Builders of model cars and small robots need a standard-size servo with metal gears. It turns a horn to the angle that a radio receiver commands, and holds it there. Wheels hit kerbs and robot arms jam, so it must survive being stalled. A wrong signal must not wind the horn round and tear out the linkage.

The buyer is a hobby electronics brand that has it made under contract and sells it in the lower middle of the market, so cost weighs heavily. Customers already own the frames, horns and receivers, and those sizes can't change:

- Frame: opening 41.2 × 20.3 mm. The servo is screwed on from above through four 4.4 mm holes on 48.5 × 10 mm. Its shaft stands on the centreline, 14 ± 0.2 mm from the nearer pair of holes. Below the frame, the lead's exit may stand out 8 mm at the shaft end if it is flexible.
- Horn: 25-tooth spline of 5.9 mm, M3 screw.
- Receiver: three 0.64 mm pins at 2.54 mm; pulses of 0.5 to 2.5 ms every 20 ms; 4.8 to 6.6 V.

It is used dry. The maker builds small geared drives; its finest gear cutter is module 0.3 and its smallest reamer 2 mm.

| Target | Value |
|---|---|
| Yearly volume | 300,000 |
| Stall torque at 6 V | 1.27 N m (13 kg cm) |
| Torque held for long | 0.42 N m |
| Speed without load, 6 V | 400°/s |
| Travel | 180° |
| Side pull on the shaft at stall (20 mm horn) | 64 N |
| Free play at the horn | at most 1° |
| Depth below the frame's top face | at most 30 mm |
| Height above it, to the shaft's tip | at most 18 mm |
| Mass with lead | at most 65 g |
| Lead outside the case | at least 250 mm |

---

## What the horn asks of the motor

Stall sets the loads: 1.27 N m at the shaft, with 64 N pulling sideways near its tip. Speed sets the ratio. A small 6 V brushed motor of 16.5 × 13 × 20 mm runs at 17,200 rpm. The horn needs 400°/s, or 67 rpm, so the ratio is 257 : 1.

At 70% efficiency the motor must give 1.27 / (257 × 0.7) = 7.1 mN m. With its stock winding it gives 7.5 mN m at 2.5 A, but only about 7.0 at the 2.34 A that pass through bridge and shunt. That falls about 1% short, so the torque has nothing in hand. Nor has the speed, once the gears drag. So the motor is wound with a tenth fewer turns of thicker wire, which raises both: it runs at 19,100 rpm and gives 8.3 mN m at 3.1 A, or about 7.66 at the 2.86 A that bridge and shunt let through. The bridge is sized for 3.5 A. Whether a tenth is enough has to be found on a loaded gear train.

## Choices that the frame decides

| Question | Taken | Alternative | Why it loses |
|---|---|---|---|
| Reduction | four spur meshes | three | With 3.73 : 1 at the output, the other two need 8.3 : 1 each. A 10-tooth pinion of module 0.3 then drives an 83-tooth wheel, 24.9 mm across; the opening is 20.3 |
| Motor | upright | lying | Its shaft would lie square to the gear axes, so the first mesh would need a crown gear |
| Shaft support | two ball bearings | plain bores | At a friction of 0.2 they take 0.2 × (145 N × 3 mm + 160 N × 2.5 mm) = 0.17 N m, 13% of the torque |
| Shells | glass-filled nylon | aluminium | About 9.5 cm³ of shell weighs 13 g in nylon and 26 g in aluminium; the servo would reach 72 g |

## Four meshes on two pins

The motor fills the case's width to within 0.4 mm a side, so it stands on the centreline. The compound gears alternate between a centre pin, 10.4 mm from the shaft, and a far pin 9 mm beyond it. The motor shares the far pin's axis.

| Mesh | Teeth | Module | Centres, mm | Wheel's torque at stall |
|---|---|---|---|---|
| Motor to first gear | 10 : 50 | 0.3 | 9.0 | 0.032 N m |
| First to second | 11 : 49 | 0.3 | 9.0 | 0.13 N m |
| Second to third | 11 : 34 | 0.4 | 9.0 | 0.37 N m |
| Third to output | 11 : 41 | 0.4 | 10.4 | 1.26 N m |

The torques share the 30% loss equally among the meshes. Pinions of 10 and 11 teeth would be undercut, so they take positive profile shift and the wheels the same amount negative.

The far pin can't reach the deck, because the motor pinion is there. A tower bridges that pinion and holds the far pin above it. The second wheel is hat-shaped: its drum covers the tower and lifts its own pinion to the third wheel's level.

## A shaft with its sensor underneath

A potentiometer on the output axis reads the horn's angle without gear lash in between. Its shaft rises through a hollow post on the deck, and its split blade springs into a slot in the output gear. The lower bearing, 5 × 9 × 3, sits round that post, inside the gear's underside. The upper one, 6 × 10 × 3, sits in the top case.

The bearings' middles are 8.45 mm apart. The horn pulls 4.95 mm above the upper one, and the teeth push with 155 / cos 20° = 165 N, 2.2 mm above the lower one. Under the horn's pull the upper bearing takes up to 102 + 43 = 145 N, against a static rating of 218 N. The lower takes up to 122 + 38 = 160 N, against 169 N. At the narrow post's foot this gives 160 N × 1.5 mm / 9.8 mm³ = 24 MPa, or about 50 with a notch factor of 2, against about 100 for moist PA6-GF30.

The outer rings are pressed and the inner rings slide. No fit is made through the balls, and the top case lifts off with its bearing.

## Teeth and pins at stall

The last mesh carries 1.27 / 0.0082 = 155 N on a 4 mm face. With a factor of 3.5 for tooth form and notch, the root sees 155 / (4 × 0.4) × 3.5 = 340 MPa. Free-cutting brass yields near 300 MPa, so the output gear is hard phosphor bronze, which yields near 450. The output wheel is already 16.9 mm across in a case 19.3 mm wide there, and the walls are scooped for it. A larger one would thin them below 0.87 mm.

The centre pin's top takes (155 × 5.25 + 54 × 8.5) / 9.6 = 133 N, taken as 135. Straight in nylon, 2 mm of a 2 mm pin would press with 34 MPa. A 4.5 mm brass bush brings that down to about 18. The pin bends to about 76 N × 5.25 mm / 0.785 mm³ = 510 MPa, which hardened bearing steel carries, as it yields above 1,500.

A 2 mm hardened pin in the output gear meets lugs in the top case at ±95°, 5° beyond the commanded range. At stall it presses with 1.27 / 0.0061 = 208 N, so each lug is one with roof and side wall.

## Pieces and how they are made

| Pieces | Material | Process | What it asks of the shape |
|---|---|---|---|
| Top case, middle case, bottom cover | PA6-GF30 | injection moulded | drafted walls of about 1 mm; every inside feature open to the core |
| Grommet | TPE | injection moulded | parted along its middle, with a slide for the lead's passage |
| Output gear | phosphor bronze, nickel plated | cold-headed, turned, spline drilled and milled, hobbed | a 15.0 mm hub inside the 15.1 mm root circle, so the hob runs clear |
| First and second wheels, motor pinion | brass | turned, hobbed | teeth open at both ends |
| Third wheel | phosphor bronze | turned, hobbed | the same |
| Three compound pinions | 42CrMo4 | turned, reamed, hobbed | teeth run on through the stub and bite in the wheel |
| Two bushes | brass | turned, knurled | both ends alike |
| Control board | FR4 | etched and soldered | notched corners |

Bought: motor, potentiometer, bearings, needle rollers as gear pins, a dowel as stop pin, screws, and the lead with its plug.

The tabs belong to the top case, so the upper bearing's load goes straight to the frame. A tapered rim on the middle case centres the top case, and with it the two bearings. Four 2 × 32 screws clamp all three shells.

## Board and wires

The board lies beside the motor, between posts of the cover and ribs of the middle case. Two wires run to the motor and three to the potentiometer. None crosses a moving joint. The shunt lets the firmware cap the current at about 2.64 A, which gives 1.27 N m at 70% efficiency, and cut a lasting stall back to a third. The lead leaves through a soft grommet at the lower seam, and the shells squeeze it as they close.

## Closing it up

1. Press the pin bush and far pin into the middle case; glue in the motor from below.
2. Tuck the first gear under the tower, tilted 18°, lay it level, and drop the centre pin through it.
3. Fit the potentiometer from below, then the second gear, output gear and third gear. Grease them.
4. Lower the top case with its bush and bearing.
5. Solder the wires, lay in board and grommet, fit the cover and drive the screws.

For service, the same four screws free both ends, and the board comes out with its wires on.

## Check against the brief

| Target | Verdict |
|---|---|
| 300,000 a year | Not shown: 25 drilled roots a piece are slow, and make 7.5 million a year; the drilling time and the machines it takes have to be worked out, then tried |
| 1.27 N m | To be tested: 7.66 mN m × 257 × 0.7 = 1.38 N m before the current cap, on an assumed efficiency; 65% would still do, with the cap raised from 2.64 to about 2.84 A |
| 0.42 N m for long | To be tested: about 0.87² × 1.94 Ω = 1.5 W heats the motor in a closed plastic case |
| 400°/s | To be tested: 19,100 rpm / 257 = 74.3 rpm, or 446°/s before gear drag, which leaves 10% for it |
| 180° | Met: ±90°, stops at ±95° |
| Wrong signal | Not shown: the lugs stop the horn, and at stall see 208 N / (1.7 × 1.9 mm) = 64 MPa, but a full-speed run hits harder; see below |
| 64 N side pull | Met at 1.27 N m by bearings and post, with 6% in hand on the lower bearing; uncapped it would see 1.38 / 1.27 × 160 = 174 N at 6 V and 191 N at 6.6 V, over its 169, so the firmware, which is still to be written, must cap the current at what gives 1.27 N m; whether one setting keeps every motor within the 6% is to be tested |
| Free play 1° | Missed at worst: the teeth alone give 0.6° at true centres and about 1.3° if all are moulded 0.09 mm wide; play on the pins and in the bearings adds to that. The moulds are trimmed to true centres after the first shots. The last mesh, which gives two thirds of the teeth's share, must still be cut with less backlash; how much less has to be worked out with the other play included, and so that the gears still turn at the closest centres |
| Depth 30 mm | Met: 27.1, over the screw heads |
| Height 18 mm | Met: 15.9 |
| 65 g | Met: about 59 g (shells 13, gears and bushes 18, motor 15.5, other bought parts 7, lead 4, bare board and grommet 1), which leaves 6 g for the board's components, solder and grease |
| Lead 250 mm | Met: about 300 |
| Frame | Met: case 40.7 × 19.7 in 41.2 × 20.3, shaft 13.95 from the holes (14 ± 0.2); the soft sleeve stands out 6.1 of the 8 allowed |
| Horn, receiver pins | Met by a spline of 25 teeth on 5.9 mm, M3 thread and a plug for 0.64 mm pins at 2.54 mm |
| Pulses, supply range | To be tested: the firmware is still to be written |
| Surviving a stall | Missed by the flanks of the output gear and of the second and third wheels; see below. The motor also takes 2.64² × 1.94 Ω = 13.5 W until the firmware cuts back, and how soon it must do so has to be worked out |
| Cost | Open: not costed; the pieces must be priced before release, and the buyer asked what price to meet |
| Maker's cutter and reamer | Met by the gears and bushes: module 0.3 and up, pin bores 2.01 mm and up; the motor pinion's 1.45 mm bore needs only a drill, as the shaft's knurl bites in it. Open for the stop pin's 1.98 mm hole, which a 2 mm reamer can't finish: another way to size it must be found |

The weak spot is the output gear's flanks. By Hertz they see about 1,300 MPa at stall (165 N, 4 mm face, 0.59 mm relative radius), and still about 770 at 0.42 N m. Stalls will dent them and long work at full load will wear them. The third wheel's flanks see about 1,170 MPa at stall (58 N, 1.9 mm, 0.57 mm) and the second's about 870 (19 N, 1.3 mm, 0.46 mm), which dents bronze and brass as well. The width is used up, so all three must become steel, with their flanks and those of their pinions hardened. Steel on steel raises the contact at the output gear to about 1,600 MPa, so the hardness has to be worked out, and how the pinions' stubs grip in steel wheels, then proved by repeated stalls; the spline will be slower still to drill. The model below has none of these changes yet: the gears and their backlash hold up its release. There is no clutch, so a full-speed run into the stops may mark the lugs. What the spinning rotor then puts on lugs, stop pin and teeth must be worked out too; if it is too much, the lugs need metal behind them.

design.py (build123d, millimetres) builds the pieces and their assembly, and ends with product, the parts list, where each made piece names the folder of its shop programs. Its other words: bodies: what moves as one, the first standing still; joins: how the copies of a body hold; joints: a tree, each at 0 in the pose drawn; stops: copies that meet at the end of a range; couples: gears, screws, belts and cables; cables: drawn only; order: each copy with the way it comes from, and how far; show: about six seconds of the product at work; stands: false if it is held, hung or bolted down; mounted: what a wall, door or bench holds; edge: stands at a table's edge; yearly: how many are made in a year; spec: the ratings, loads, sizes and flows of such a product; turn: leaves its place by turning; drives: what moves each axis; tools: tool points with their payload. Part 1 of 2:

FILE: design.py
"""Standard-size digital servo with metal gears and two ball bearings: 1.27 N m, 180 degrees, 6 V."""

from math import acos, cos, degrees, pi, radians, sin, tan
from typing import NamedTuple

from build123d import *


# ---------------------------------------------------------------- case; heights count from its bottom face
BASE_Z = 0.1  # the screw heads, which stand proud of the bottom face, are its lowest points
LENGTH, WIDTH, HEIGHT = 40.7, 19.7, 42.9
CORNER_R = 1.4
LOW_SEAM, HIGH_SEAM, SHOULDER_Z = 6.5, 27.0, 35.3
DRAFT, SHOW_DRAFT, LIP_DRAFT = 0.5, 1.0, 5.0
WALL, TOP_WALL, RIB = 1.2, 1.0, 1.1
FIT, SLIP = 0.1, 0.05  # a side: between the shells and round the motor; round small parts
LEAD_IN, ROOM_R, FLOOR_R = 0.3, 0.55, 0.4  # chamfers of holes; upright and lying corners inside
TOP_LENGTH = LENGTH - 2 * (HIGH_SEAM - LOW_SEAM) * tan(radians(DRAFT))
TOP_WIDTH = TOP_LENGTH - (LENGTH - WIDTH)
BEVEL_H, BEVEL_W, BEVEL_R = 3.2, 1.3, 4.0
SCREW_X, SCREW_Y = 18.0, 7.5
SCREW_D, SCREW_L, SCREW_THREAD, SCREW_PITCH = 2.0, 32.0, 9.0, 0.6
HEAD_D, HEAD_H, RECESS_R, RECESS_H = 3.2, 1.3, 1.75, 1.2
CLEAR_D, PILOT_D, PILOT_DEPTH = 2.35, 1.75, 7.2  # screw holes at their mouths
COVER_BOSS_R, TUBE_R, TOP_BOSS_R = 2.7, 2.0, 2.0  # corner bosses of the three shells
RIM, RIM_H, RIM_GAP, RIM_FIT = 0.8, 0.8, 8.0, 0.02  # the deck's tapered rim centres the top case, and so the bearings
LIP_H = 0.7  # the cover's lip, half a wall thick, stands in a rebate of the middle case

TAB_SPAN, TAB_T, TAB_R = 53.7, 2.5, 0.9
TAB_W = 18.6
MOUNT_X, MOUNT_Y, MOUNT_D, MOUNT_SLOT = 48.5, 10.0, 4.4, 2.6  # standard servo mount, holes 48.5 x 10
GUSSET_ROOT, GUSSET_TIP, GUSSET_END = 1.7, 0.6, 26.5
GUSSET_T = 1.3
LAND_H, LAND_INSET = 0.3, 0.5
HUMP_D, HUMP_Z = 18.8, 37.4
ROOF_W, ROOF_END, PANEL_END, PANEL_Z = 16.4, -14.0, 0.8, 37.6
ROOF_R, BLEND_R, PANEL_INSET = 0.7, 2.0, 0.25
PANEL_BUMP_D = 4.6
STEP_D, STEP_Z = 13.6, 37.2
RINGS = ((12.7, 38.5), (11.1, 39.3))  # diameter, top
EDGE_R = 0.3
CEILING_Z, VAULT_Z = 34.4, 36.2  # inside the shoulder and the roof

# ---------------------------------------------------------------- gear train
PRESSURE_ANGLE = 20
FAST_LASH, SLOW_LASH = 0.07, 0.06  # backlash of the first and the last two meshes; it takes up the scatter of moulded centres


class Gear(NamedTuple):
    module: float
    teeth: int
    shift: float
    backlash: float

    @property
    def pitch_r(self):
        return self.module * self.teeth / 2

    @property
    def tip_r(self):
        return self.pitch_r + self.module * (1 + self.shift)

    @property
    def root_r(self):
        return self.tip_r - 2.25 * self.module


def gear_pair(module, pinion_teeth, wheel_teeth, backlash, shift=0.45, pinion_lash=0.02):
    """The wheel loses the profile shift that the pinion gains, and takes the rest of the backlash."""
    return Gear(module, pinion_teeth, shift, pinion_lash), Gear(module, wheel_teeth, -shift, round(backlash - pinion_lash, 2))


MOTOR_PINION, WHEEL_1 = gear_pair(0.3, 10, 50, FAST_LASH)  # the finest hob is module 0.3
PINION_1, WHEEL_2 = gear_pair(0.3, 11, 49, FAST_LASH)
PINION_2, WHEEL_3 = gear_pair(0.4, 11, 34, SLOW_LASH)
PINION_3, OUTPUT = gear_pair(0.4, 11, 41, SLOW_LASH, shift=0.36)  # 257 : 1 in all
OUT_X = 10.3
CENTRE_X = OUT_X - OUTPUT.pitch_r - PINION_3.pitch_r
FAR_X = CENTRE_X - WHEEL_3.pitch_r - PINION_2.pitch_r  # the motor stands under the far pin

PIN_D, GEAR_BORE = 2.0, 2.02  # the smallest reamer is 2 mm
CENTRE_PIN_L, FAR_PIN_L = 15.8, 7.8  # DIN 5402 needle rollers
BUSH_BORE, FAR_PIN_SEAT = 2.01, 2.01  # the centre pin slides into its bushes, the far pin into the top case
FAR_PIN_PRESS = 0.02  # in the tower, so that it stands true until the top case takes its other end
END_PLAY, HEAD_ROOM = 0.05, 0.2  # under each gear; over gears, pins and board and under the motor
PRESS, SERRATION = 0.03, 0.07  # on the diameter: of the bushes in the shells; of a pinion's stub in its wheel
BREAK, BORE_BREAK = 0.15, 0.1  # chamfers on gears and in their bores
TOOTH_BEVEL = 0.25  # of a pinion's teeth at their free end
FUNNEL_ANGLE = 60  # of the lead-in at each end of a bore that takes a pin
DECK_UNDER, DECK_Z = 23.4, 24.6
WHEEL_1_Z, WHEEL_1_T = 24.95, 1.0
WHEEL_1_BORE = 4.0  # only the narrow tips of pinion 1 bite in it, which spares that pinion's thin rim
WHEEL_2_Z, WHEEL_2_T, WHEEL_2_BORE = 26.4, 1.3, 4.5
DRUM_D, DRUM_BORE, DRUM_TOP, DRUM_WEB = 10.5, 7.6, 32.05, 1.4
WHEEL_3_Z, WHEEL_3_T = 32.45, 1.9
WHEEL_3_BORE, WHEEL_3_SERRATION = 5.0, 0.05  # pinion 3 bites less in the hard bronze, so that its bore stays free on the pin
PINION_3_Z = 28.0
GEARS_TOP = WHEEL_3_Z + WHEEL_3_T
PINION_1_L = PINION_3_Z - END_PLAY - WHEEL_1_Z
PINION_2_Z = DRUM_TOP - DRUM_WEB
PINION_2_L, PINION_3_L = GEARS_TOP - PINION_2_Z, GEARS_TOP - PINION_3_Z
MOTOR_PINION_L, MOTOR_PINION_BORE = 1.8, 1.45
BUSH_D, BUSH_L, BUSH_BOSS_D = 3.5, 4.2, 5.6
BUSH_Z = WHEEL_1_Z - END_PLAY - BUSH_L
TOP_BUSH_D, TOP_BUSH_L, TOP_BUSH_Z, TOP_BUSH_BOSS_D = 4.5, 2.3, 34.5, 6.3  # it spreads 135 N at stall to 18 MPa
TOWER_D, TOWER_TOP = 7.0, PINION_2_Z - END_PLAY
CHAMBER_TOP, WINDOW_TOP = 26.8, 27.3  # room for the motor pinion, and for the edge of wheel 1
TUCK_ANGLE, TUCK_L = 18, 3.2  # gear 1 goes in tilted, over the post and so far under the tower
PINS_TOP = BUSH_Z + CENTRE_PIN_L
PIN_BOSS_D, PIN_BOSS_Z = 4.4, GEARS_TOP + HEAD_ROOM
GEAR_GAP = 0.25  # from tooth tips to the case

# ---------------------------------------------------------------- output shaft
SPLINE_D, SPLINE_TEETH, SPLINE_ANGLE, SPLINE_LAND = 5.9, 25, 90, 0.1  # 25T standard servo spline, with straight vee flanks
SPLINE_ROOT_R = 0.25  # no machine here hobs or broaches an outside spline this fine: the roots are drilled
SPLINE_L, SPLINE_TIP = 3.1, 0.5
NECK_D, NECK_Z = 5.3, 38.6
HORN_THREAD, HORN_PITCH, HORN_THREAD_L, HORN_HOLE_L = 3.0, 0.5, 5.0, 6.5  # M3 horn screw
HORN_TAP_DRILL = HORN_THREAD - HORN_PITCH
UPPER_BEARING, UPPER_BEARING_Z = (6.0, 10.0, 3.0), 34.9  # MR106ZZ, static rating 218 N
LOWER_BEARING, HUB_Z = (5.0, 9.0, 3.0), 26.45  # MR95ZZ, static rating 169 N
RING_T, RELIEF = 0.5, 0.2
# The outer rings are pressed home, each by itself; the inner rings slide, so that no fit is made through the balls
BEARING_PRESS, JOURNAL_PLAY, POST_PLAY = 0.01, 0.01, 0.02  # on the diameter: in the gear, on its journal, on the post
SEAT_PLAY, CRUSH, CRUSH_R, CRUSH_RIBS = 0.04, 0.045, 0.4, 6  # the top case's seat is clear of the ring, and its ribs grip
SEAT_TOP = UPPER_BEARING_Z + UPPER_BEARING[2]
JOURNAL_Z = UPPER_BEARING_Z - 0.15  # this shoulder traps the upper bearing, with end play
OUTPUT_Z, OUTPUT_T, HUB_D, SHAFT_D = 28.15, 4.0, 15.0, 6.4
SEAT_BOSS_D, SHAFT_HOLE_D = 12.4, 6.4
POST_STEPS, POST_TOP, POST_BORE = ((8.0, 26.1), (5.9, HUB_Z)), 29.35, 3.35
POST_RIB_TOP = 25.9
SLOT_W, SLOT_L, SLOT_TOP, SLOT_MOUTH_D = 2.0, 3.2, 31.95, 3.6  # drive of the potentiometer
BLADE_T, BLADE_SLIT, BLADE_SLIT_L = 2.06, 0.7, 2.6  # its two prongs spring into the slot with about 2 N each
STOP_R, STOP_PIN_L, STOP_PIN_Z = 6.1, 6.0, 28.55  # hardened ISO 8734 dowel
STOP_HOLE_D, STOP_DRILL, STOP_DRILL_Z = 1.98, 1.8, 28.0
TRAVEL, STOP_ANGLE = 90, 95  # each way: commanded, and to the hard stops
LUG_T, LUG_R, LUG_Z, CRADLE = 3.9, 5.1, 32.5, 0.5

# ---------------------------------------------------------------- motor, potentiometer and board
MOTOR_D, MOTOR_FLATS, MOTOR_L, CAN_T, CAP_L = 16.5, 13.0, 20.0, 0.6, 2.5
MOTOR_BOSS_D, MOTOR_BOSS_H, MOTOR_SHAFT_D, TERMINAL_Y, TERMINAL_L = 4.5, 0.8, 1.5, 5.5, 1.8
MOTOR_NOSE_H = 1.1  # the front boss, which centres the motor in the deck
ARMATURE_D, ARMATURE_L, ARMATURE_TOP = 10.0, 10.0, -3.0
MOTOR_RIB_Y, MOTOR_RIB_Z, PARTITION_Z = 3.0, 12.0, 9.0
POT_W, POT_H, POT_SHAFT_D, POT_PITCH, POT_PIN_X, POT_PIN_L = 11.0, 5.0, 3.0, 2.5, 4.3, 2.0
POT_SCREW_AT, POT_SCREW_L, POT_WASHER_D, POT_BOSS_D = (3.0, 2.0), 5.0, 5.8, 4.1
POT_NIP = 0.1  # the boss ends short, so that the screw's head clamps the potentiometer
POT_GRIP, POT_RIB_H = 0.04, 4.0  # a side: the ribs pinch its body, so that it can't rock
BOARD_Z, BOARD_T, BOARD_X, BOARD_W = 10.0, 1.0, (-1.3, 17.7), 16.6
BOARD_NOTCH, BOARD_LEDGE = (15.7, 5.2), 0.9
RIBS_X, POST_T = (OUT_X - 3, OUT_X + 3), 0.9
LEAD_PADS, MOTOR_PAD_X, POT_PAD_X = (13.4, 2.2), 0.4, 16.4  # solder holes: x and pitch, x, x

# ---------------------------------------------------------------- grommet, lead and plug
GROMMET_Z, GROMMET_OUT, COLLAR_L, COLLAR_H = 5.4, 6.1, 1.5, 4.3
SLEEVE_ROOT_H, SLEEVE_TIP_H = 3.4, 2.8
GROMMET_SIDE, GROMMET_NECK_H = 3.1, 3.0  # it is this much wider than high
FLANGE_L, FLANGE_H = 1.5, GROMMET_NECK_H + 2 * 1.2  # it laps the full wall by 1.2 all round
FLANGE_SEAT_W = FLANGE_H + GROMMET_SIDE + 0.5
SQUEEZE = 0.15  # a side: the shells squeeze the neck's wall by a fifth, and it grips the lead
CORE_D = 1.5
PASSAGE_D, PASSAGE_WEB = 1.3, 1.0  # the grommet is stretched over the cores, and grips them along its length
MOTOR_WIRE_D, POT_WIRE_D, POT_LOOP_X = 1.0, 0.7, 8.5
PLUG_AT = (59.3, 12.3, 40.0)
PLUG_L, PLUG_W, PLUG_PITCH = 13.1, 7.8, 2.54  # JR servo plug for 0.64 mm square pins
PLUG_T, PLUG_KEY, CAVITY_W, CONTACT_W = 2.6, 0.5, 1.8, 1.7
PLUG_SKIRT_W, PLUG_SKIRT_L = 8.3, 3.9
LATCH_ROOT, LATCH_TIP, LATCH_W, PLUG_WINDOW_TOP = 2.9, 6.3, 1.3, 7.6
LATCH_SUNK, LATCH_RIB_W = 0.2, 0.8
CRIMP_Z = 2.6
LEAD_RUN = [  # middle core: x, y, z; twist of the ribbon; pitch of its cores
    (29.5, 0, 6.2, 14, 1.5), (33.5, 0.5, 7.9, 32, 1.5), (39, 1, 11.4, 60, 1.5), (44.7, 2, 16.9, 95, 1.5),
    (49.4, 3, 22.4, 136, 1.5), (52, 4, 27.9, 162, 1.5), (52.5, 5, 32.9, 175, 1.5), (51.2, 6, 38.7, 182, 1.5),
    (47.7, 7, 44.9, 183, 1.5), (42.7, 8, 51.4, 180, 1.5), (37, 9, 56.9, 175, 1.5), (30, 10, 60.7, 176, 1.5),
    (21, 10.5, 62.1, 180, 1.5), (13, 11, 61.4, 178, 1.5), (3.5, 11.5, 59.5, 171, 1.5), (-5, 12, 57.3, 168, 1.5),
    (-11, 12.3, 54.6, 168, 1.5), (-16.6, 12.3, 50.1, 176, 1.5), (-21.4, 12.3, 43.3, 180, 1.5), (-26, 12.3, 32.9, 170, 1.5),
    (-28.2, 12.3, 25.2, 166, 1.5), (-29, 12.3, 19.1, 166, 1.5), (-27.9, 12.3, 12.9, 168, 1.5), (-24.7, 12.3, 6.2, 172, 1.5),
    (-16, 12.3, -3.6, 180, 1.5), (-9.2, 12.3, -8.2, 183, 1.5), (-2.5, 12.3, -11, 188, 1.5), (5.7, 12.3, -12, 190, 1.5),
    (15.2, 12.3, -11.5, 188, 1.5), (24.7, 12.3, -9.7, 183, 1.5), (34.3, 12.3, -6.8, 180, 1.5), (41, 12.3, -3.1, 180, 1.5),
    (47.5, 12.3, 2.4, 171, 1.5), (52.8, 12.3, 8.7, 161, 1.5), (57, 12.3, 15.9, 144, 1.5), (59.6, 12.3, 23.3, 122, 1.5),
    (61.2, 12.3, 29.4, 95, 1.6), (61, 12.3, 33.2, 90, 1.8), (59.7, 12.3, 36.9, 90, 2.3),
]

SCREW_PLACES = [(i * SCREW_X, j * SCREW_Y) for i in (-1, 1) for j in (-1, 1)]
POINT = 0.3  # length of a 118 degree drill point, in diameters
ON_FLOOR = (Align.CENTER, Align.CENTER, Align.MIN)


# ================================================================ sketches that several pieces use
def level(z):
    return Plane.XY.offset(z)


def lean(height, angle=DRAFT):
    """How far a drafted wall leans in over this height."""
    return height * tan(radians(angle))


def polar(r, angle):
    return r * cos(angle), r * sin(angle)


def corner_blocks(r):
    """Four blocks that reach in from the corners, rounded about the case screws."""
    side = 10
    with BuildSketch(mode=Mode.PRIVATE) as blocks:
        with GridLocations(2 * (SCREW_X - r) + side, 2 * (SCREW_Y - r) + side, 2, 2):
            RectangleRounded(side, side, r)
    return blocks.sketch


def room_outline(length, width, boss_r, corner_r):
    """The inside of a shell, less its four screw bosses."""
    bosses = corner_blocks(boss_r)
    with BuildSketch(mode=Mode.PRIVATE) as room:
        Rectangle(length, width)
        add(bosses, mode=Mode.SUBTRACT)
        fillet([v for v in room.vertices() if abs(v.X) > length / 2 - 0.01 or abs(v.Y) > width / 2 - 0.01], corner_r)
    return room.sketch


def shell_room(length, width, boss_r, mouth_z, end_z, angle=DRAFT, corner_r=ROOM_R, floor_r=FLOOR_R):
    """The room in a shell: it narrows by the draft from its mouth to its closed end, which is rounded."""
    inset = lean(abs(end_z - mouth_z), angle)
    mouth = room_outline(length, width, boss_r, corner_r)
    end = room_outline(length - 2 * inset, width - 2 * inset, boss_r + inset, corner_r)
    with BuildPart(mode=Mode.PRIVATE) as room:
        loft([level(mouth_z) * mouth, level(end_z) * end], ruled=True)
        fillet(room.edges().group_by(Axis.Z)[-1 if end_z > mouth_z else 0], floor_r)
    return room.part


def tooth_gaps(gear):
    """All gaps of an involute spur gear that has a tooth on +X."""
    angle = radians(PRESSURE_ANGLE)
    base_r = gear.pitch_r * cos(angle)
    gap = gear.module * (pi / 2 - 2 * gear.shift * tan(angle)) + gear.backlash

    def flank(r):
        at_r = acos(min(1, base_r / r))
        return polar(r, gap / (2 * gear.pitch_r) + (tan(at_r) - at_r) - (tan(angle) - angle))

    foot_r, past_r = max(base_r, gear.root_r), gear.tip_r + 0.02
    foot, middle, tip = flank(foot_r), flank((2 * foot_r + past_r) / 3), flank(past_r)
    root = tuple(v * gear.root_r / foot_r for v in foot)
    with BuildSketch(mode=Mode.PRIVATE) as one:
        with BuildLine():
            Polyline((gear.root_r, 0), root, *([foot] if foot_r > gear.root_r else []))
            ThreePointArc(foot, middle, tip)
            Line(tip, (past_r + gear.module, 0))
            mirror(about=Plane.XZ)
        make_face()
    with BuildSketch(mode=Mode.PRIVATE) as gaps:
        with PolarLocations(0, gear.teeth, start_angle=180 / gear.teeth):
            add(one.sketch)
    return gaps.sketch


def section(*points):
    """Half the section of a round piece, from (radius, height) corners."""
    with BuildSketch(Plane.XZ, mode=Mode.PRIVATE) as half:
        Polygon(*points, align=None)
    return half.sketch


def bore_side(d, length, edge=BORE_BREAK):
    """The corners of a through bore, from its chamfered top down."""
    return [(d / 2 + edge, length), (d / 2, length - edge), (d / 2, 0)]


def funnel_r(d):
    """The radius at the mouth of a bore that takes a pin."""
    return d / 2 + lean(LEAD_IN, FUNNEL_ANGLE / 2)


def pin_bore_side(d, length):
    """The corners of a bore that takes a pin from either end, from its top down."""
    return [(funnel_r(d), length), (d / 2, length - LEAD_IN), (d / 2, LEAD_IN), (funnel_r(d), 0)]


def lead_in(d, z, way):
    """The cone that chamfers a hole's mouth at z; way is +1 if the hole runs upward from there."""
    return section((0, z), (d / 2 + LEAD_IN, z), (d / 2 - LEAD_IN, z + 2 * way * LEAD_IN), (0, z + 2 * way * LEAD_IN))


def crush_ribs(tip_r):
    """Round ribs in a bearing seat, which the ring crushes."""
    with BuildSketch(mode=Mode.PRIVATE) as ribs:
        with PolarLocations(tip_r + CRUSH_R, CRUSH_RIBS, start_angle=180 / CRUSH_RIBS):
            Circle(CRUSH_R)
    return ribs.sketch


def guide_ribs(face, offsets, reach, thick, foot):
    """Ribs that hang from the deck and reach along +X from the face that guides a part; each foot has a lead-in."""
    with BuildPart(mode=Mode.PRIVATE) as ribs:
        with BuildSketch(level(DECK_UNDER)):
            with Locations([(face, y) for y in offsets]):
                Rectangle(reach, thick, align=(Align.MIN, Align.CENTER))
        extrude(amount=foot - DECK_UNDER, taper=DRAFT)
        chamfer(ribs.edges().group_by(Axis.Z)[0].group_by(Axis.X)[0], LEAD_IN)
    return ribs.part


def grommet_outline(high, r):
    with BuildSketch(mode=Mode.PRIVATE) as outline:
        RectangleRounded(high + GROMMET_SIDE, high, r)
    return outline.sketch


def grommet_passage():
    """One lobe for each core of the flat lead."""
    with BuildSketch(mode=Mode.PRIVATE) as passage:
        Rectangle(2 * CORE_D, PASSAGE_WEB)
        with GridLocations(CORE_D, 0, 3, 1):
            Circle(PASSAGE_D / 2)
    return passage.sketch


def grommet_notch():
    """The opening at the lower seam that takes the grommet's neck; it is widest at the seam."""
    half, low, high = (GROMMET_NECK_H + GROMMET_SIDE) / 2, GROMMET_Z - GROMMET_NECK_H / 2, GROMMET_Z + GROMMET_NECK_H / 2
    with BuildSketch(Plane.YZ.offset(LENGTH / 2 - 2 * WALL), mode=Mode.PRIVATE) as notch:
        with BuildLine():
            Polyline((0, low), (half, low), (half + SLIP, LOW_SEAM), (half, high), (0, high))
            mirror(about=Plane.YZ)
        make_face()
    return notch.sketch


# ================================================================ shells
def make_top_case():
    room = shell_room(TOP_LENGTH - 2 * TOP_WALL, TOP_WIDTH - 2 * TOP_WALL, TOP_BOSS_R, HIGH_SEAM, CEILING_Z)
    inset = 2 * (lean(SHOULDER_Z - HIGH_SEAM, SHOW_DRAFT) + LAND_INSET)
    root_z, tab_top = SHOULDER_Z - 0.5, HIGH_SEAM + TAB_T
    seat_d, seat_ribs = UPPER_BEARING[1] + SEAT_PLAY, crush_ribs(UPPER_BEARING[1] / 2 - CRUSH)
    bush_d = TOP_BUSH_D - PRESS
    mouths = [(OUT_X, 0, lead_in(seat_d, UPPER_BEARING_Z, 1)), (CENTRE_X, 0, lead_in(bush_d, PIN_BOSS_Z, 1)),
              (FAR_X, 0, lead_in(FAR_PIN_SEAT, PIN_BOSS_Z, 1))]
    mouths += [(x, y, lead_in(PILOT_D, HIGH_SEAM, 1)) for x, y in SCREW_PLACES]
    with BuildPart() as case:
        # Mounting tabs, each with two slotted holes
        with BuildSketch(level(HIGH_SEAM)):
            RectangleRounded(TAB_SPAN, TAB_W, TAB_R)
        extrude(amount=TAB_T, taper=SHOW_DRAFT)
        fillet(case.edges().group_by(Axis.Z)[-1], EDGE_R)
        with BuildSketch(level(tab_top)):
            with GridLocations(MOUNT_X, MOUNT_Y, 2, 2):
                Circle(MOUNT_D / 2)
            with GridLocations(TAB_SPAN, MOUNT_Y, 2, 2):
                Rectangle(TAB_SPAN - MOUNT_X, MOUNT_SLOT)
        extrude(amount=-TAB_T, taper=SHOW_DRAFT, mode=Mode.SUBTRACT)
        # Body up to the shoulder, and the land on it
        with BuildSketch(level(HIGH_SEAM)):
            RectangleRounded(TOP_LENGTH, TOP_WIDTH, CORNER_R)
        extrude(amount=SHOULDER_Z - HIGH_SEAM, taper=SHOW_DRAFT)
        fillet(case.edges().group_by(Axis.Z)[-1], EDGE_R)
        with BuildSketch(level(SHOULDER_Z)):
            RectangleRounded(TOP_LENGTH - inset, TOP_WIDTH - inset, CORNER_R - LAND_INSET)
        extrude(amount=LAND_H, taper=15)
        # A sloping gusset on each tab
        with BuildPart() as gussets:
            with BuildSketch(level(tab_top - EDGE_R)):
                RectangleRounded(2 * GUSSET_END, GUSSET_T, EDGE_R)
            extrude(amount=GUSSET_ROOT + EDGE_R, taper=3)
            with BuildSketch(Plane.XZ):
                with BuildLine():
                    Polyline((0, HIGH_SEAM), (GUSSET_END, HIGH_SEAM), (GUSSET_END, tab_top + GUSSET_TIP),
                             (TOP_LENGTH / 2 - WALL, tab_top + GUSSET_ROOT), (0, tab_top + GUSSET_ROOT))
                    mirror(about=Plane.YZ)
                make_face()
            extrude(amount=GUSSET_T, both=True, mode=Mode.INTERSECT)
            fillet([e for face in gussets.faces() if face.normal_at().Z > 0.5 for e in face.edges() if abs(e.center().Y) > EDGE_R
                    or abs(e.center().X) > TOP_LENGTH / 2], EDGE_R / 2)
        # Round step over the far pin, roof with the hump, label panel and the two rings
        with BuildSketch(level(root_z)):
            with Locations((FAR_X, 0)):
                Circle(STEP_D / 2)
        extrude(amount=STEP_Z - root_z, taper=SHOW_DRAFT)
        fillet(case.edges().group_by(Axis.Z)[-1], EDGE_R)
        with BuildSketch(level(root_z)) as roof:
            with Locations((OUT_X, 0)):
                Circle(HUMP_D / 2)
                RectangleRounded(OUT_X - ROOF_END, ROOF_W, ROOF_R, align=(Align.MAX, Align.CENTER))
            fillet(roof.vertices().filter_by(lambda v: CENTRE_X < v.X < OUT_X and abs(v.Y) > 1), BLEND_R)
        extrude(amount=HUMP_Z - root_z, taper=SHOW_DRAFT)
        fillet(case.edges().group_by(Axis.Z)[-1], EDGE_R / 2)
        with BuildSketch(level(HUMP_Z)):
            with Locations(((ROOF_END + PANEL_END) / 2, 0)):
                RectangleRounded(PANEL_END - ROOF_END - 2 * PANEL_INSET, ROOF_W - 2 * PANEL_INSET, ROOF_R - PANEL_INSET)
            with Locations((PANEL_END, 0)):
                Circle(PANEL_BUMP_D / 2)
        extrude(amount=PANEL_Z - HUMP_Z, taper=20)
        for d, top in RINGS:
            with BuildSketch(level(VAULT_Z)):
                with Locations((OUT_X, 0)):
                    Circle(d / 2)
            extrude(amount=top - VAULT_Z, taper=SHOW_DRAFT)
            fillet(case.edges().group_by(Axis.Z)[-1], EDGE_R)
        # Gear room, and the vault under the roof
        add(room, mode=Mode.SUBTRACT)
        with BuildSketch(level(CEILING_Z)):
            with Locations((OUT_X, 0)):
                Circle(HUMP_D / 2 - WALL)
                Rectangle(OUT_X - ROOF_END - WALL, 2 * (WHEEL_3.tip_r + GEAR_GAP), align=(Align.MAX, Align.CENTER))
        extrude(amount=VAULT_Z - CEILING_Z, taper=SHOW_DRAFT, mode=Mode.SUBTRACT)
        # The side walls are scooped for the output gear's teeth
        with BuildSketch(level(HIGH_SEAM)):
            with Locations((OUT_X, 0)):
                Circle(OUTPUT.tip_r + GEAR_GAP + lean(LUG_Z - HIGH_SEAM))
                Rectangle(SHAFT_D, WIDTH, mode=Mode.INTERSECT)
        extrude(amount=LUG_Z - HIGH_SEAM, taper=DRAFT, mode=Mode.SUBTRACT)
        # Bosses for the upper bearing, the top bush and the far pin, tied by a rib
        with BuildSketch(level(VAULT_Z)):
            with Locations((OUT_X, 0)):
                Circle(SEAT_BOSS_D / 2)
        extrude(amount=UPPER_BEARING_Z - VAULT_Z, taper=SHOW_DRAFT)
        with BuildSketch(level(VAULT_Z)):
            with Locations((CENTRE_X, 0)):
                Circle(TOP_BUSH_BOSS_D / 2)
            with Locations((FAR_X, 0)):
                Circle(PIN_BOSS_D / 2)
        extrude(amount=PIN_BOSS_Z - VAULT_Z, taper=SHOW_DRAFT)
        with BuildSketch(level(VAULT_Z)):
            with Locations((FAR_X, 0)):
                Rectangle(OUT_X - FAR_X, RIB, align=(Align.MIN, Align.CENTER))
        extrude(amount=-RIB, taper=SHOW_DRAFT)
        # Two lugs, one with roof and side wall, end the travel of the stop pin, which beds in a cradle
        with BuildSketch(level(SHOULDER_Z)) as lugs:
            with Locations(Location((OUT_X, 0), STOP_ANGLE)):
                with Locations((LUG_R, PIN_D / 2 - CRADLE)):
                    Rectangle(WIDTH / 2 - LUG_R, LUG_T, align=Align.MIN)
            mirror(about=Plane.XZ)
            Rectangle(TOP_LENGTH, TOP_WIDTH - TOP_WALL, mode=Mode.INTERSECT)
        extrude(amount=LUG_Z - SHOULDER_Z, taper=DRAFT)
        with BuildSketch(level(VAULT_Z)):
            add(lugs.sketch_local)
            Rectangle(TOP_LENGTH, ROOF_W - EDGE_R, mode=Mode.INTERSECT)
        extrude(amount=SHOULDER_Z - VAULT_Z)
        with BuildSketch(level(LUG_Z)):
            with Locations(Location((OUT_X, 0), STOP_ANGLE) * Pos(STOP_R, 0)):
                Circle(PIN_D / 2)
            mirror(about=Plane.XZ)
        extrude(amount=UPPER_BEARING_Z - LUG_Z, mode=Mode.SUBTRACT)
        # Ribbed bearing seat with a relief over the inner ring; shaft, bush, pin and screw holes
        with BuildSketch(level(UPPER_BEARING_Z)):
            with Locations((OUT_X, 0)):
                Circle(seat_d / 2)
                add(seat_ribs, mode=Mode.SUBTRACT)
        extrude(amount=SEAT_TOP - UPPER_BEARING_Z, mode=Mode.SUBTRACT)
        with Locations((OUT_X, 0, SEAT_TOP)):
            Cylinder(seat_d / 2 - RING_T, RELIEF, align=ON_FLOOR, mode=Mode.SUBTRACT)
        with BuildSketch(level(SEAT_TOP)):
            with Locations((OUT_X, 0)):
                Circle(SHAFT_HOLE_D / 2)
        extrude(amount=HEIGHT - SEAT_TOP, taper=SHOW_DRAFT, mode=Mode.SUBTRACT)
        with Locations((CENTRE_X, 0, TOP_BUSH_Z)):
            Cylinder(bush_d / 2, TOP_BUSH_L, align=ON_FLOOR, mode=Mode.SUBTRACT)
        with Locations((FAR_X, 0, PIN_BOSS_Z)):
            Cylinder(FAR_PIN_SEAT / 2, PINS_TOP + HEAD_ROOM - PIN_BOSS_Z, align=ON_FLOOR, mode=Mode.SUBTRACT)
        with BuildSketch(level(HIGH_SEAM)):
            with Locations(SCREW_PLACES):
                Circle(PILOT_D / 2)
        extrude(amount=PILOT_DEPTH, taper=DRAFT, mode=Mode.SUBTRACT)
        for x, y, mouth in mouths:
            revolve(Pos(x, y) * mouth, Axis((x, y, 0), (0, 0, 1)), mode=Mode.SUBTRACT)
    return case.part


def wheel_window():
    """The slot through deck and tower where wheel 1 reaches the motor pinion."""
    start = CENTRE_X - WHEEL_1.tip_r - GEAR_GAP
    with BuildSketch(level(DECK_UNDER), mode=Mode.PRIVATE) as window:
        with Locations((start, 0)):
            Rectangle(FAR_X + TOWER_D / 2 + GEAR_GAP - start, TOWER_D + GEAR_GAP, align=(Align.MIN, Align.CENTER))
    return window.sketch


def make_middle_case():
    room = shell_room(LENGTH - 2 * WALL, WIDTH - 2 * WALL, TUBE_R, LOW_SEAM, DECK_UNDER)
    rim_l, rim_w = TOP_LENGTH - 2 * (TOP_WALL + RIM_FIT), TOP_WIDTH - 2 * (TOP_WALL + RIM_FIT)
    tray = shell_room(rim_l - 2 * RIM, rim_w - 2 * RIM, TUBE_R + LEAD_IN, HIGH_SEAM + RIM_H, DECK_Z, SHOW_DRAFT, 0.2, 0.15)
    notch, window, waist = grommet_notch(), wheel_window(), (LOW_SEAM + HIGH_SEAM) / 2
    in_wall_x, in_wall_y = (TOP_LENGTH - WALL) / 2, (TOP_WIDTH - WALL) / 2
    pot_side, motor_side, pot_foot = POT_W / 2 - POT_GRIP, MOTOR_FLATS / 2 + FIT, DECK_UNDER - POT_RIB_H
    partition = guide_ribs(motor_side, [0], RIB, 2 * in_wall_y, PARTITION_Z)
    motor_ribs = guide_ribs(motor_side, [-MOTOR_RIB_Y, MOTOR_RIB_Y], FAR_X + in_wall_x - motor_side, RIB, MOTOR_RIB_Z)
    pot_ribs = guide_ribs(pot_side, [x - OUT_X for x in RIBS_X], in_wall_y - pot_side, RIB - 2 * SLIP, pot_foot)
    pot_end_rib = guide_ribs(POT_W / 2 + SLIP, [0], in_wall_x - OUT_X - pot_side, RIB, pot_foot)
    bush_d, far_pin_d, nose_d, post_r = BUSH_D - PRESS, PIN_D - FAR_PIN_PRESS, MOTOR_BOSS_D + SLIP, (LOWER_BEARING[0] - POST_PLAY) / 2
    post_lead = section((post_r - LEAD_IN, POST_TOP), (post_r + FIT, POST_TOP), (post_r + FIT, POST_TOP - LEAD_IN - FIT))
    mouths = [(FAR_X, 0, lead_in(far_pin_d, TOWER_TOP, -1)), (FAR_X, 0, lead_in(nose_d, DECK_UNDER, 1)),
              (CENTRE_X, 0, lead_in(bush_d, DECK_Z, -1)), (OUT_X, 0, lead_in(POST_BORE, DECK_UNDER, 1)), (OUT_X, 0, post_lead),
              (*POT_SCREW_AT, lead_in(PILOT_D, DECK_UNDER - POT_H + POT_NIP, 1))]
    with BuildPart() as case:
        with BuildSketch(level(LOW_SEAM)):
            RectangleRounded(LENGTH, WIDTH, CORNER_R)
        extrude(amount=HIGH_SEAM - LOW_SEAM, taper=DRAFT)
        add(room, mode=Mode.SUBTRACT)
        # Rebate for the cover's lip; the wall stays full behind the grommet's flange
        with BuildPart(mode=Mode.SUBTRACT):
            with BuildSketch(level(LOW_SEAM)):
                RectangleRounded(LENGTH - WALL, WIDTH - WALL, CORNER_R - WALL / 2)
            extrude(amount=LIP_H + FIT, taper=LIP_DRAFT)
            with BuildSketch(level(LOW_SEAM + LIP_H + FIT)):
                with Locations((LENGTH / 2, 0)):
                    Rectangle(4 * WALL, FLANGE_SEAT_W)
            extrude(amount=-LIP_H - FIT, taper=LIP_DRAFT, mode=Mode.SUBTRACT)
        # The rim locates the top case, and leaves room for wheel 1; the deck lies sunk inside it
        with BuildSketch(level(HIGH_SEAM)):
            Rectangle(rim_l, 2 * (SCREW_Y - TUBE_R - 3 * LEAD_IN))
            Rectangle(2 * (SCREW_X - TUBE_R - 3 * LEAD_IN), rim_w)
            with Locations((CENTRE_X, 0)):
                Rectangle(RIM_GAP, WIDTH, mode=Mode.SUBTRACT)
        extrude(amount=RIM_H, taper=LIP_DRAFT)
        add(tray, mode=Mode.SUBTRACT)
        with BuildSketch(level(HIGH_SEAM)):
            with Locations((CENTRE_X, 0)):
                Circle(WHEEL_1.tip_r + 2 * GEAR_GAP)
        extrude(amount=DECK_Z - HIGH_SEAM, taper=SHOW_DRAFT, mode=Mode.SUBTRACT)
        # Hollow post for the lower bearing, braced to the side walls, its steps cut back for wheel 1
        with BuildSketch(level(DECK_Z)):
            with Locations((OUT_X, 0)):
                Rectangle(RIB, 2 * in_wall_y)
        extrude(amount=POST_RIB_TOP - DECK_Z, taper=SHOW_DRAFT)
        for d, top in POST_STEPS:
            with BuildSketch(level(DECK_Z)):
                with Locations((OUT_X, 0)):
                    Circle(d / 2)
                    with Locations((-post_r - SLIP / 2 - lean(top - DECK_Z, DRAFT), 0)):
                        Rectangle(d, d, align=(Align.MAX, Align.CENTER), mode=Mode.SUBTRACT)
            extrude(amount=top - DECK_Z, taper=DRAFT)
        with BuildSketch(level(HUB_Z)):
            with Locations((OUT_X, 0)):
                Circle(post_r)
        extrude(amount=POST_TOP - HUB_Z)
        # The tower bridges the motor pinion and carries the far pin
        with Locations((FAR_X, 0, DECK_Z)):
            Cone(TOWER_D / 2, TOWER_D / 2 - lean(TOWER_TOP - DECK_Z, SHOW_DRAFT), TOWER_TOP - DECK_Z, align=ON_FLOOR)
        chamfer(case.edges().group_by(Axis.Z)[-1], LEAD_IN)
        extrude(window, amount=WINDOW_TOP - DECK_UNDER, taper=SHOW_DRAFT, mode=Mode.SUBTRACT)
        with BuildSketch(level(DECK_UNDER)):
            with Locations((FAR_X, 0)):
                Circle(nose_d / 2)
        extrude(amount=CHAMBER_TOP - DECK_UNDER, taper=DRAFT, mode=Mode.SUBTRACT)
        # Motor pocket: a partition and two ribs take the can's flats
        with Locations((FAR_X, 0)):
            add(partition)
            add(motor_ribs, rotation=(0, 0, 180))
        # Four ribs pinch the potentiometer and a fifth guides it; longer ones keep the board on its posts
        with Locations((OUT_X, 0)):
            add(pot_ribs, rotation=(0, 0, 90))
            add(pot_ribs, rotation=(0, 0, -90))
            add(pot_end_rib)
        with BuildSketch(level(DECK_UNDER)):
            with Locations([(x, BOARD_W / 2 - BOARD_LEDGE) for x in RIBS_X]):
                Rectangle(RIB + 2 * SLIP, in_wall_y - BOARD_W / 2 + BOARD_LEDGE, align=(Align.CENTER, Align.MIN))
            mirror(about=Plane.XZ)
        extrude(amount=BOARD_Z + BOARD_T + HEAD_ROOM - DECK_UNDER, taper=DRAFT)
        # The bosses for the pin bush and the potentiometer's screw run into one
        with BuildSketch(level(DECK_UNDER)):
            with Locations((CENTRE_X, 0)):
                Circle(BUSH_BOSS_D / 2)
            with Locations((FAR_X + motor_side + RIB / 2, 0)):
                Rectangle(WIDTH, WIDTH, align=(Align.MAX, Align.CENTER), mode=Mode.SUBTRACT)
        extrude(amount=BUSH_Z - TOP_WALL - DECK_UNDER, taper=SHOW_DRAFT)
        with BuildSketch(level(DECK_UNDER)):
            with Locations(POT_SCREW_AT):
                Circle(POT_BOSS_D / 2)
            with Locations((OUT_X, 0)):
                Rectangle(POT_W + 2 * SLIP, POT_W, mode=Mode.SUBTRACT)
        extrude(amount=POT_NIP - POT_H, taper=DRAFT)
        with BuildSketch(level(DECK_UNDER - POT_H)):
            with Locations(POT_SCREW_AT):
                Circle(PILOT_D / 2)
        extrude(amount=POT_SCREW_L + 0.5, taper=DRAFT, mode=Mode.SUBTRACT)
        # Holes for bush, far pin, potentiometer shaft and case screws
        with Locations((CENTRE_X, 0, BUSH_Z)):
            Cylinder(bush_d / 2, BUSH_L, align=ON_FLOOR, mode=Mode.SUBTRACT)
        with Locations((FAR_X, 0, PINS_TOP - FAR_PIN_L)):
            Cylinder(far_pin_d / 2, FAR_PIN_L, align=ON_FLOOR, mode=Mode.SUBTRACT)
        with BuildSketch(level(DECK_UNDER)):
            with Locations((OUT_X, 0)):
                Circle(POST_BORE / 2)
        extrude(amount=POST_TOP - DECK_UNDER, taper=DRAFT, mode=Mode.SUBTRACT)
        for mouth_z in (LOW_SEAM, HIGH_SEAM):
            with BuildSketch(level(mouth_z)):
                with Locations(SCREW_PLACES):
                    Circle(CLEAR_D / 2)
            extrude(amount=waist - mouth_z, taper=DRAFT, mode=Mode.SUBTRACT)
        for x, y, mouth in mouths:
            revolve(Pos(x, y) * mouth, Axis((x, y, 0), (0, 0, 1)), mode=Mode.SUBTRACT)
        extrude(notch, amount=3 * WALL, dir=(1, 0, 0), mode=Mode.SUBTRACT)
    return case.part


def make_bottom_cover():
    lip_top, lip_inset = LOW_SEAM + LIP_H, WALL / 2 + FIT
    room = shell_room(LENGTH - 2 * WALL, WIDTH - 2 * WALL, COVER_BOSS_R, lip_top, WALL, SHOW_DRAFT)
    recesses, notch = corner_blocks(RECESS_R), grommet_notch()
    post_y, post_l = BOARD_W / 2 - BOARD_LEDGE, WIDTH / 2 - WALL - BOARD_W / 2 + BOARD_LEDGE
    motor_foot = DECK_UNDER - MOTOR_L - MOTOR_BOSS_H - HEAD_ROOM
    with BuildPart() as cover:
        with BuildSketch(level(LOW_SEAM)):
            RectangleRounded(LENGTH, WIDTH, CORNER_R)
        extrude(amount=BEVEL_H - LOW_SEAM, taper=SHOW_DRAFT)
        with BuildSketch(mode=Mode.PRIVATE) as sole:
            RectangleRounded(LENGTH - 2 * BEVEL_W, WIDTH - 2 * BEVEL_W, CORNER_R)
        loft([cover.faces().sort_by(Axis.Z)[0], sole.sketch], ruled=True)
        fillet(cover.edges().filter_by_position(Axis.Z, BEVEL_H - SLIP, BEVEL_H + SLIP), BEVEL_R)
        fillet(cover.edges().group_by(Axis.Z)[0], EDGE_R)
        extrude(recesses, amount=RECESS_H, taper=2 * SHOW_DRAFT, mode=Mode.SUBTRACT)
        # The lip, open over the grommet; the room inside follows the bevel
        with BuildSketch(level(LOW_SEAM)):
            RectangleRounded(LENGTH - 2 * lip_inset, WIDTH - 2 * lip_inset, CORNER_R - lip_inset)
        extrude(amount=LIP_H, taper=LIP_DRAFT)
        with BuildSketch(level(lip_top)):
            with Locations((LENGTH / 2, 0)):
                Rectangle(4 * WALL, FLANGE_SEAT_W + 2 * FIT)
        extrude(amount=-LIP_H, taper=LIP_DRAFT, mode=Mode.SUBTRACT)
        with BuildPart(mode=Mode.SUBTRACT):
            add(room)
            with BuildSketch(level(WALL)):
                Rectangle(LENGTH - 2 * WALL - BEVEL_W, WIDTH - 2 * WALL - BEVEL_W)
            extrude(amount=lip_top, taper=-degrees(BEVEL_W / BEVEL_H), mode=Mode.INTERSECT)
        # Four posts rise from the side walls to carry the board
        for foot, top, reach, spread in ((WALL, lip_top, post_l + RELIEF, lean(lip_top)), (lip_top, BOARD_Z, post_l - 2 * SLIP, 0)):
            with BuildSketch(level(foot)):
                with Locations([(x, post_y - spread) for x in RIBS_X]):
                    Rectangle(POST_T + 2 * spread, reach + spread, align=(Align.CENTER, Align.MIN))
                mirror(about=Plane.XZ)
            extrude(amount=top - foot, taper=DRAFT)
        # A ring backs up the motor
        with BuildSketch(level(WALL)):
            with Locations((FAR_X, 0)):
                Circle(MOTOR_BOSS_D / 2)
                Circle(MOTOR_BOSS_D / 2 - TOP_WALL, mode=Mode.SUBTRACT)
        extrude(amount=motor_foot - WALL, taper=SHOW_DRAFT)
        with BuildSketch(level(lip_top)):
            with Locations(SCREW_PLACES):
                Circle(CLEAR_D / 2 - SLIP)
        extrude(amount=-lip_top, taper=DRAFT, mode=Mode.SUBTRACT)
        extrude(notch, amount=3 * WALL, dir=(1, 0, 0), mode=Mode.SUBTRACT)
    return cover.part


# ================================================================ gears
def disc_wheel(gear, thick, bore):
    """Teeth and bore are chamfered on its top."""
    blank = section((gear.tip_r, 0), (gear.tip_r, thick - BREAK), (gear.tip_r - BREAK, thick), *bore_side(bore, thick, BREAK))
    gaps = tooth_gaps(gear)
    with BuildPart() as wheel:
        revolve(blank, Axis.Z)
        extrude(gaps, amount=thick, dir=(0, 0, 1), mode=Mode.SUBTRACT)
    return wheel.part


def thrust_r(gear):
    """A pinion's free end bears on a ring inside its roots; the teeth are bevelled back from there, which also leads them into mesh."""
    return gear.root_r - 0.01


def stub_contour(gear, stub_l, wheel_bore, serration):
    """A pinion's stub as (radius, depth under its end). Its shoulder stops on the wheel's face or, if it is low, in the bore's chamfer."""
    stub_r = (wheel_bore + serration) / 2
    low = gear.tip_r < wheel_bore / 2 + BREAK
    shoulder = [(r, stub_l - (wheel_bore / 2 + BREAK - r if low else 0)) for r in (stub_r, gear.tip_r)]
    return [(stub_r - BREAK, 0), (stub_r, BREAK), *shoulder]


def stub_pinion(gear, length, stub_l, wheel_bore, serration=SERRATION):
    """Its teeth run on, turned down, through the stub at its top: they bite into the wheel as a serration."""
    stub = [(r, length - depth) for r, depth in reversed(stub_contour(gear, stub_l, wheel_bore, serration))]
    blank = section((thrust_r(gear), 0), (gear.tip_r, TOOTH_BEVEL), *stub, *pin_bore_side(GEAR_BORE, length))
    gaps = tooth_gaps(gear)
    with BuildPart() as pinion:
        revolve(blank, Axis.Z)
        extrude(gaps, amount=length, dir=(0, 0, 1), mode=Mode.SUBTRACT)
    return pinion.part


def make_wheel_1():
    return disc_wheel(WHEEL_1, WHEEL_1_T, WHEEL_1_BORE)


def make_wheel_2():
    """Hat-shaped: the hollow drum covers the tower, and lifts its pinion to the top level."""
    high = DRUM_TOP - WHEEL_2_Z
    blank = section((DRUM_BORE / 2, 0), (WHEEL_2.tip_r - BREAK, 0), (WHEEL_2.tip_r, BREAK), (WHEEL_2.tip_r, WHEEL_2_T),
                    (DRUM_D / 2, WHEEL_2_T), (DRUM_D / 2, high - LEAD_IN), (DRUM_D / 2 - LEAD_IN, high),
                    *bore_side(WHEEL_2_BORE, high, BREAK)[:2], (WHEEL_2_BORE / 2, high - DRUM_WEB), (DRUM_BORE / 2, high - DRUM_WEB))
    gaps = tooth_gaps(WHEEL_2)
    with BuildPart() as wheel:
        revolve(blank, Axis.Z)
        extrude(gaps, amount=WHEEL_2_T, dir=(0, 0, 1), mode=Mode.SUBTRACT)
    return wheel.part


def make_wheel_3():
    return disc_wheel(WHEEL_3, WHEEL_3_T, WHEEL_3_BORE)


def make_motor_pinion():
    tip_r, length = MOTOR_PINION.tip_r, MOTOR_PINION_L
    blank = section((tip_r, 0), (tip_r, length - BREAK), (tip_r - BREAK, length), *bore_side(MOTOR_PINION_BORE, length))
    gaps = tooth_gaps(MOTOR_PINION)
    with BuildPart() as pinion:
        revolve(blank, Axis.Z)
        extrude(gaps, amount=length, dir=(0, 0, 1), mode=Mode.SUBTRACT)
    return pinion.part


def make_pinion_1():
    return stub_pinion(PINION_1, PINION_1_L, WHEEL_1_T, WHEEL_1_BORE)


def make_pinion_2():
    return stub_pinion(PINION_2, PINION_2_L, DRUM_WEB, WHEEL_2_BORE)


def make_pinion_3():
    return stub_pinion(PINION_3, PINION_3_L, WHEEL_3_T, WHEEL_3_BORE, WHEEL_3_SERRATION)


def output_contour():
    """The output gear's outside from the tip of the spline down to the wheel, as (radius, height over the hub's face)."""
    spline_r, neck_r, journal_r = SPLINE_D / 2, NECK_D / 2, (UPPER_BEARING[0] - JOURNAL_PLAY) / 2
    foot, wheel_top = HEIGHT - SPLINE_L, OUTPUT_Z + OUTPUT_T
    corners = [(spline_r - SPLINE_TIP, HEIGHT), (spline_r, HEIGHT - SPLINE_TIP), (spline_r, foot + (spline_r - neck_r)), (neck_r, foot),
               (neck_r, NECK_Z), (journal_r, NECK_Z - (journal_r - neck_r)), (journal_r, JOURNAL_Z), (SHAFT_D / 2, JOURNAL_Z),
               (SHAFT_D / 2, wheel_top), (OUTPUT.tip_r - BREAK, wheel_top), (OUTPUT.tip_r, wheel_top - BREAK)]
    return [(r, z - HUB_Z) for r, z in corners]

def spline_apex():
    """The radius at which the two flanks of a vee would meet."""
    out, side = polar(SPLINE_D / 2, pi / SPLINE_TEETH - SPLINE_LAND / SPLINE_D)
    return out - side / tan(radians(SPLINE_ANGLE / 2))


def spline_gaps():
    """All vees of the spline, which has a tooth on +X."""
    apex, past_r = spline_apex(), SPLINE_D / 2 + 0.01
    with BuildSketch(mode=Mode.PRIVATE) as vee:
        Polygon((apex, 0), *[(past_r, side * lean(past_r - apex, SPLINE_ANGLE / 2)) for side in (-1, 1)], align=None)
        fillet(vee.vertices().sort_by(Axis.X)[0], SPLINE_ROOT_R)
    with BuildSketch(mode=Mode.PRIVATE) as gaps:
        with PolarLocations(0, SPLINE_TEETH, start_angle=180 / SPLINE_TEETH):
            add(vee.sketch)
    return gaps.sketch


def make_output_gear():
    top, wheel_z = HEIGHT - HUB_Z, OUTPUT_Z - HUB_Z
    seat_r, seat_l = (LOWER_BEARING[1] - BEARING_PRESS) / 2, LOWER_BEARING[2]
    hole_end, floor = top - HORN_HOLE_L, seat_l + RELIEF
    blank = section(*output_contour(), (OUTPUT.tip_r, wheel_z + BREAK), (OUTPUT.tip_r - BREAK, wheel_z),
                    (HUB_D / 2, wheel_z), (HUB_D / 2, LEAD_IN), (HUB_D / 2 - LEAD_IN, 0),
                    (seat_r + LEAD_IN, 0), (seat_r, LEAD_IN), (seat_r, seat_l),  # seat of the lower bearing
                    (seat_r - RING_T, seat_l), (seat_r - RING_T, floor),
                    (SLOT_MOUTH_D / 2, floor), (0, floor + SLOT_MOUTH_D / 2),  # this cone leads the blade into its slot
                    (0, hole_end - POINT * HORN_TAP_DRILL), (HORN_TAP_DRILL / 2, hole_end),  # hole of the horn screw
                    (HORN_TAP_DRILL / 2, top - HORN_THREAD_L), (HORN_THREAD / 2, top - HORN_THREAD_L),
                    (HORN_THREAD / 2, top - BREAK), (HORN_THREAD / 2 + BREAK, top))
    face, pin_end, drill_end = wheel_z + OUTPUT_T, STOP_PIN_Z - HUB_Z, STOP_DRILL_Z - HUB_Z
    pin_hole = section((0, face), (STOP_HOLE_D / 2 + BREAK, face), (STOP_HOLE_D / 2, face - BREAK), (STOP_HOLE_D / 2, pin_end),
                       (STOP_DRILL / 2, pin_end), (STOP_DRILL / 2, drill_end), (0, drill_end - POINT * STOP_DRILL))
    gaps, vees = tooth_gaps(OUTPUT), spline_gaps()
    with BuildPart() as gear:
        revolve(blank, Axis.Z)
        extrude(gaps, amount=face, dir=(0, 0, 1), mode=Mode.SUBTRACT)
        extrude(level(top) * vees, amount=SPLINE_L, dir=(0, 0, -1), mode=Mode.SUBTRACT)
        # Slot for the potentiometer's blade, and hole for the stop pin
        with BuildSketch():
            Rectangle(SLOT_L, SLOT_W)
        extrude(amount=SLOT_TOP - HUB_Z, mode=Mode.SUBTRACT)
        revolve(Pos(STOP_R, 0) * pin_hole, Axis((STOP_R, 0, 0), (0, 0, 1)), mode=Mode.SUBTRACT)
    return gear.part


def knurled_bush(d, length):
    # Both ends are alike. Its outside is knurled to bite in the shell; the knurl is drawn plain
    r = d / 2
    blank = section((r - LEAD_IN, 0), (r, LEAD_IN), (r, length - LEAD_IN), (r - LEAD_IN, length), *pin_bore_side(BUSH_BORE, length))
    with BuildPart() as bush:
        revolve(blank, Axis.Z)
    return bush.part


def make_pin_bush():
    return knurled_bush(BUSH_D, BUSH_L)


def make_top_bush():
    return knurled_bush(TOP_BUSH_D, TOP_BUSH_L)


def make_grommet():
    """Its origin lies in the case's outer wall face; the lead runs along X."""
    across = Plane.YZ
    collar, neck = grommet_outline(COLLAR_H, 0.7), grommet_outline(GROMMET_NECK_H + 2 * SQUEEZE, 0.3)
    root, tip = grommet_outline(SLEEVE_ROOT_H, 0.8), grommet_outline(SLEEVE_TIP_H, 0.8)
    flange, passage = grommet_outline(FLANGE_H, 0.7), grommet_passage()
    with BuildPart() as grommet:
        extrude(across * collar, amount=COLLAR_L)
        fillet(grommet.edges().group_by(Axis.X)[-1], EDGE_R)
        loft([across.offset(COLLAR_L) * root, across.offset(GROMMET_OUT) * tip])
        fillet(grommet.edges().group_by(Axis.X)[-1], EDGE_R / 2)
        extrude(across * neck, amount=-WALL - SLIP)
        extrude(across.offset(-WALL - SLIP) * flange, amount=-FLANGE_L)
        extrude(across * passage, amount=GROMMET_OUT, both=True, mode=Mode.SUBTRACT)
    return grommet.part


def board_corners():
    (back, front), side, (notch_x, notch_y) = BOARD_X, BOARD_W / 2, BOARD_NOTCH
    half = [(back, side), (notch_x, side), (notch_x, notch_y + 1), (notch_x + 1, notch_y), (front, notch_y)]
    return half + [(x, -y) for x, y in reversed(half)]


def board_holes():
    """Solder holes as (x, y, diameter): the lead's signal, plus and ground; the motor's two; the potentiometer's three."""
    return ([(LEAD_PADS[0], k * LEAD_PADS[1], 0.9) for k in (-1, 0, 1)] + [(MOTOR_PAD_X, k * TERMINAL_Y, 0.8) for k in (1, -1)]
            + [(POT_PAD_X, k * POT_PITCH, 0.6) for k in (1, 0, -1)])


def make_control_board():
    with BuildPart() as board:
        with BuildSketch():
            Polygon(*reversed(board_corners()), align=None)
            for x, y, d in board_holes():
                with Locations((x, y)):
                    Circle(d / 2, mode=Mode.SUBTRACT)
        extrude(amount=BOARD_T)
    return board.part


# ================================================================ bought parts
def make_pin(length):
    with BuildPart() as pin:
        Cylinder(PIN_D / 2, length, align=ON_FLOOR)
        chamfer(pin.edges().filter_by(GeomType.CIRCLE), BREAK)
    return pin.part


def make_bearing_ring(size, outer):
    """The outer ring is drawn with its shields."""
    bore_r, out_r, wide = size[0] / 2, size[1] / 2, size[2]
    shield_r, sunk = bore_r + RING_T + SLIP, BREAK
    if outer:
        half = section((out_r - RING_T, 0), (out_r - sunk, 0), (out_r, sunk), (out_r, wide - sunk), (out_r - sunk, wide), (out_r - RING_T, wide),
                       (out_r - RING_T, wide - sunk), (shield_r, wide - sunk), (shield_r, sunk), (out_r - RING_T, sunk))
    else:
        half = section((bore_r, BORE_BREAK), (bore_r + BORE_BREAK, 0), (bore_r + RING_T, 0), (bore_r + RING_T, wide), *bore_side(size[0], wide)[:2])
    with BuildPart() as ring:
        revolve(half, Axis.Z)
    return ring.part


def motor_outline(inset=0.0):
    with BuildSketch(mode=Mode.PRIVATE) as outline:
        Circle(MOTOR_D / 2 - inset)
        Rectangle(MOTOR_FLATS - 2 * inset, MOTOR_D, mode=Mode.INTERSECT)
    return outline.sketch


def make_motor_can():
    """Steel can with its two magnets and front bearing; the front face is z = 0."""
    outside, inside = motor_outline(), motor_outline(CAN_T)
    with BuildPart() as can:
        extrude(outside, amount=CAP_L - MOTOR_L)
        fillet(can.edges().group_by(Axis.Z)[-1], CAN_T)
        extrude(level(-CAN_T) * inside, amount=-MOTOR_L, mode=Mode.SUBTRACT)
        with BuildSketch(level(ARMATURE_TOP + 1)):
            Circle(MOTOR_D / 2 - CAN_T / 2)
            Rectangle(ARMATURE_D - 1, MOTOR_D, mode=Mode.INTERSECT)
            Circle(ARMATURE_D / 2 + GEAR_GAP, mode=Mode.SUBTRACT)
        extrude(amount=-ARMATURE_L - 2)
        Cylinder(MOTOR_BOSS_D / 2, MOTOR_NOSE_H, align=ON_FLOOR)
        chamfer(can.edges().group_by(Axis.Z)[-1], BREAK)
        Hole((MOTOR_SHAFT_D + PRESS) / 2)
    return can.part


def make_motor_end_cap():
    """Brush cap with the rear bearing and two solder tags; its rear face is z = 0."""
    outside = motor_outline()
    with BuildPart() as cap:
        extrude(outside, amount=CAP_L)
        with BuildSketch():
            Circle(MOTOR_BOSS_D / 2)
        extrude(amount=-MOTOR_BOSS_H)
        with BuildSketch():
            with Locations((0, TERMINAL_Y), (0, -TERMINAL_Y)):
                Rectangle(0.3, 1.5)
        extrude(amount=-TERMINAL_L)
        Cylinder((MOTOR_SHAFT_D + PRESS) / 2, CAP_L, align=ON_FLOOR, mode=Mode.SUBTRACT)
    return cap.part


def make_motor_rotor():
    # Shaft, three-pole armature and commutator; the knurl under the pinion is drawn plain
    with BuildPart() as rotor:
        with Locations((0, 0, END_PLAY - MOTOR_L)):
            Cylinder(MOTOR_SHAFT_D / 2, MOTOR_L - END_PLAY + DECK_Z - DECK_UNDER + MOTOR_PINION_L, align=ON_FLOOR)
        chamfer(rotor.edges().group_by(Axis.Z)[-1], BREAK)
        with BuildSketch(level(ARMATURE_TOP)):
            Circle(ARMATURE_D / 2)
            with PolarLocations(ARMATURE_D / 2, 3):
                Rectangle(ARMATURE_D / 2, 1, mode=Mode.SUBTRACT)
        extrude(amount=-ARMATURE_L)
        with BuildSketch(level(-CAN_T - END_PLAY)):
            Circle(MOTOR_SHAFT_D)
        extrude(amount=CAN_T + CAP_L + 2 * END_PLAY - MOTOR_L)
    return rotor.part


def make_potentiometer():
    """Its mounting face is z = 0."""
    with BuildPart() as pot:
        with BuildSketch():
            RectangleRounded(POT_W, POT_W, 0.5)
        extrude(amount=-POT_H)
        with BuildSketch(level(-POT_H)):
            with Locations([(POT_PIN_X, k * POT_PITCH) for k in (-1, 0, 1)]):
                Rectangle(0.3, 0.8)
        extrude(amount=-POT_PIN_L)
        with Locations((0, 0, -POT_H / 2)):
            Cylinder(POT_W / 2 - 1, POT_H / 2, mode=Mode.SUBTRACT)
            Cylinder((POT_SHAFT_D + SLIP) / 2, POT_H, align=ON_FLOOR, mode=Mode.SUBTRACT)
    return pot.part
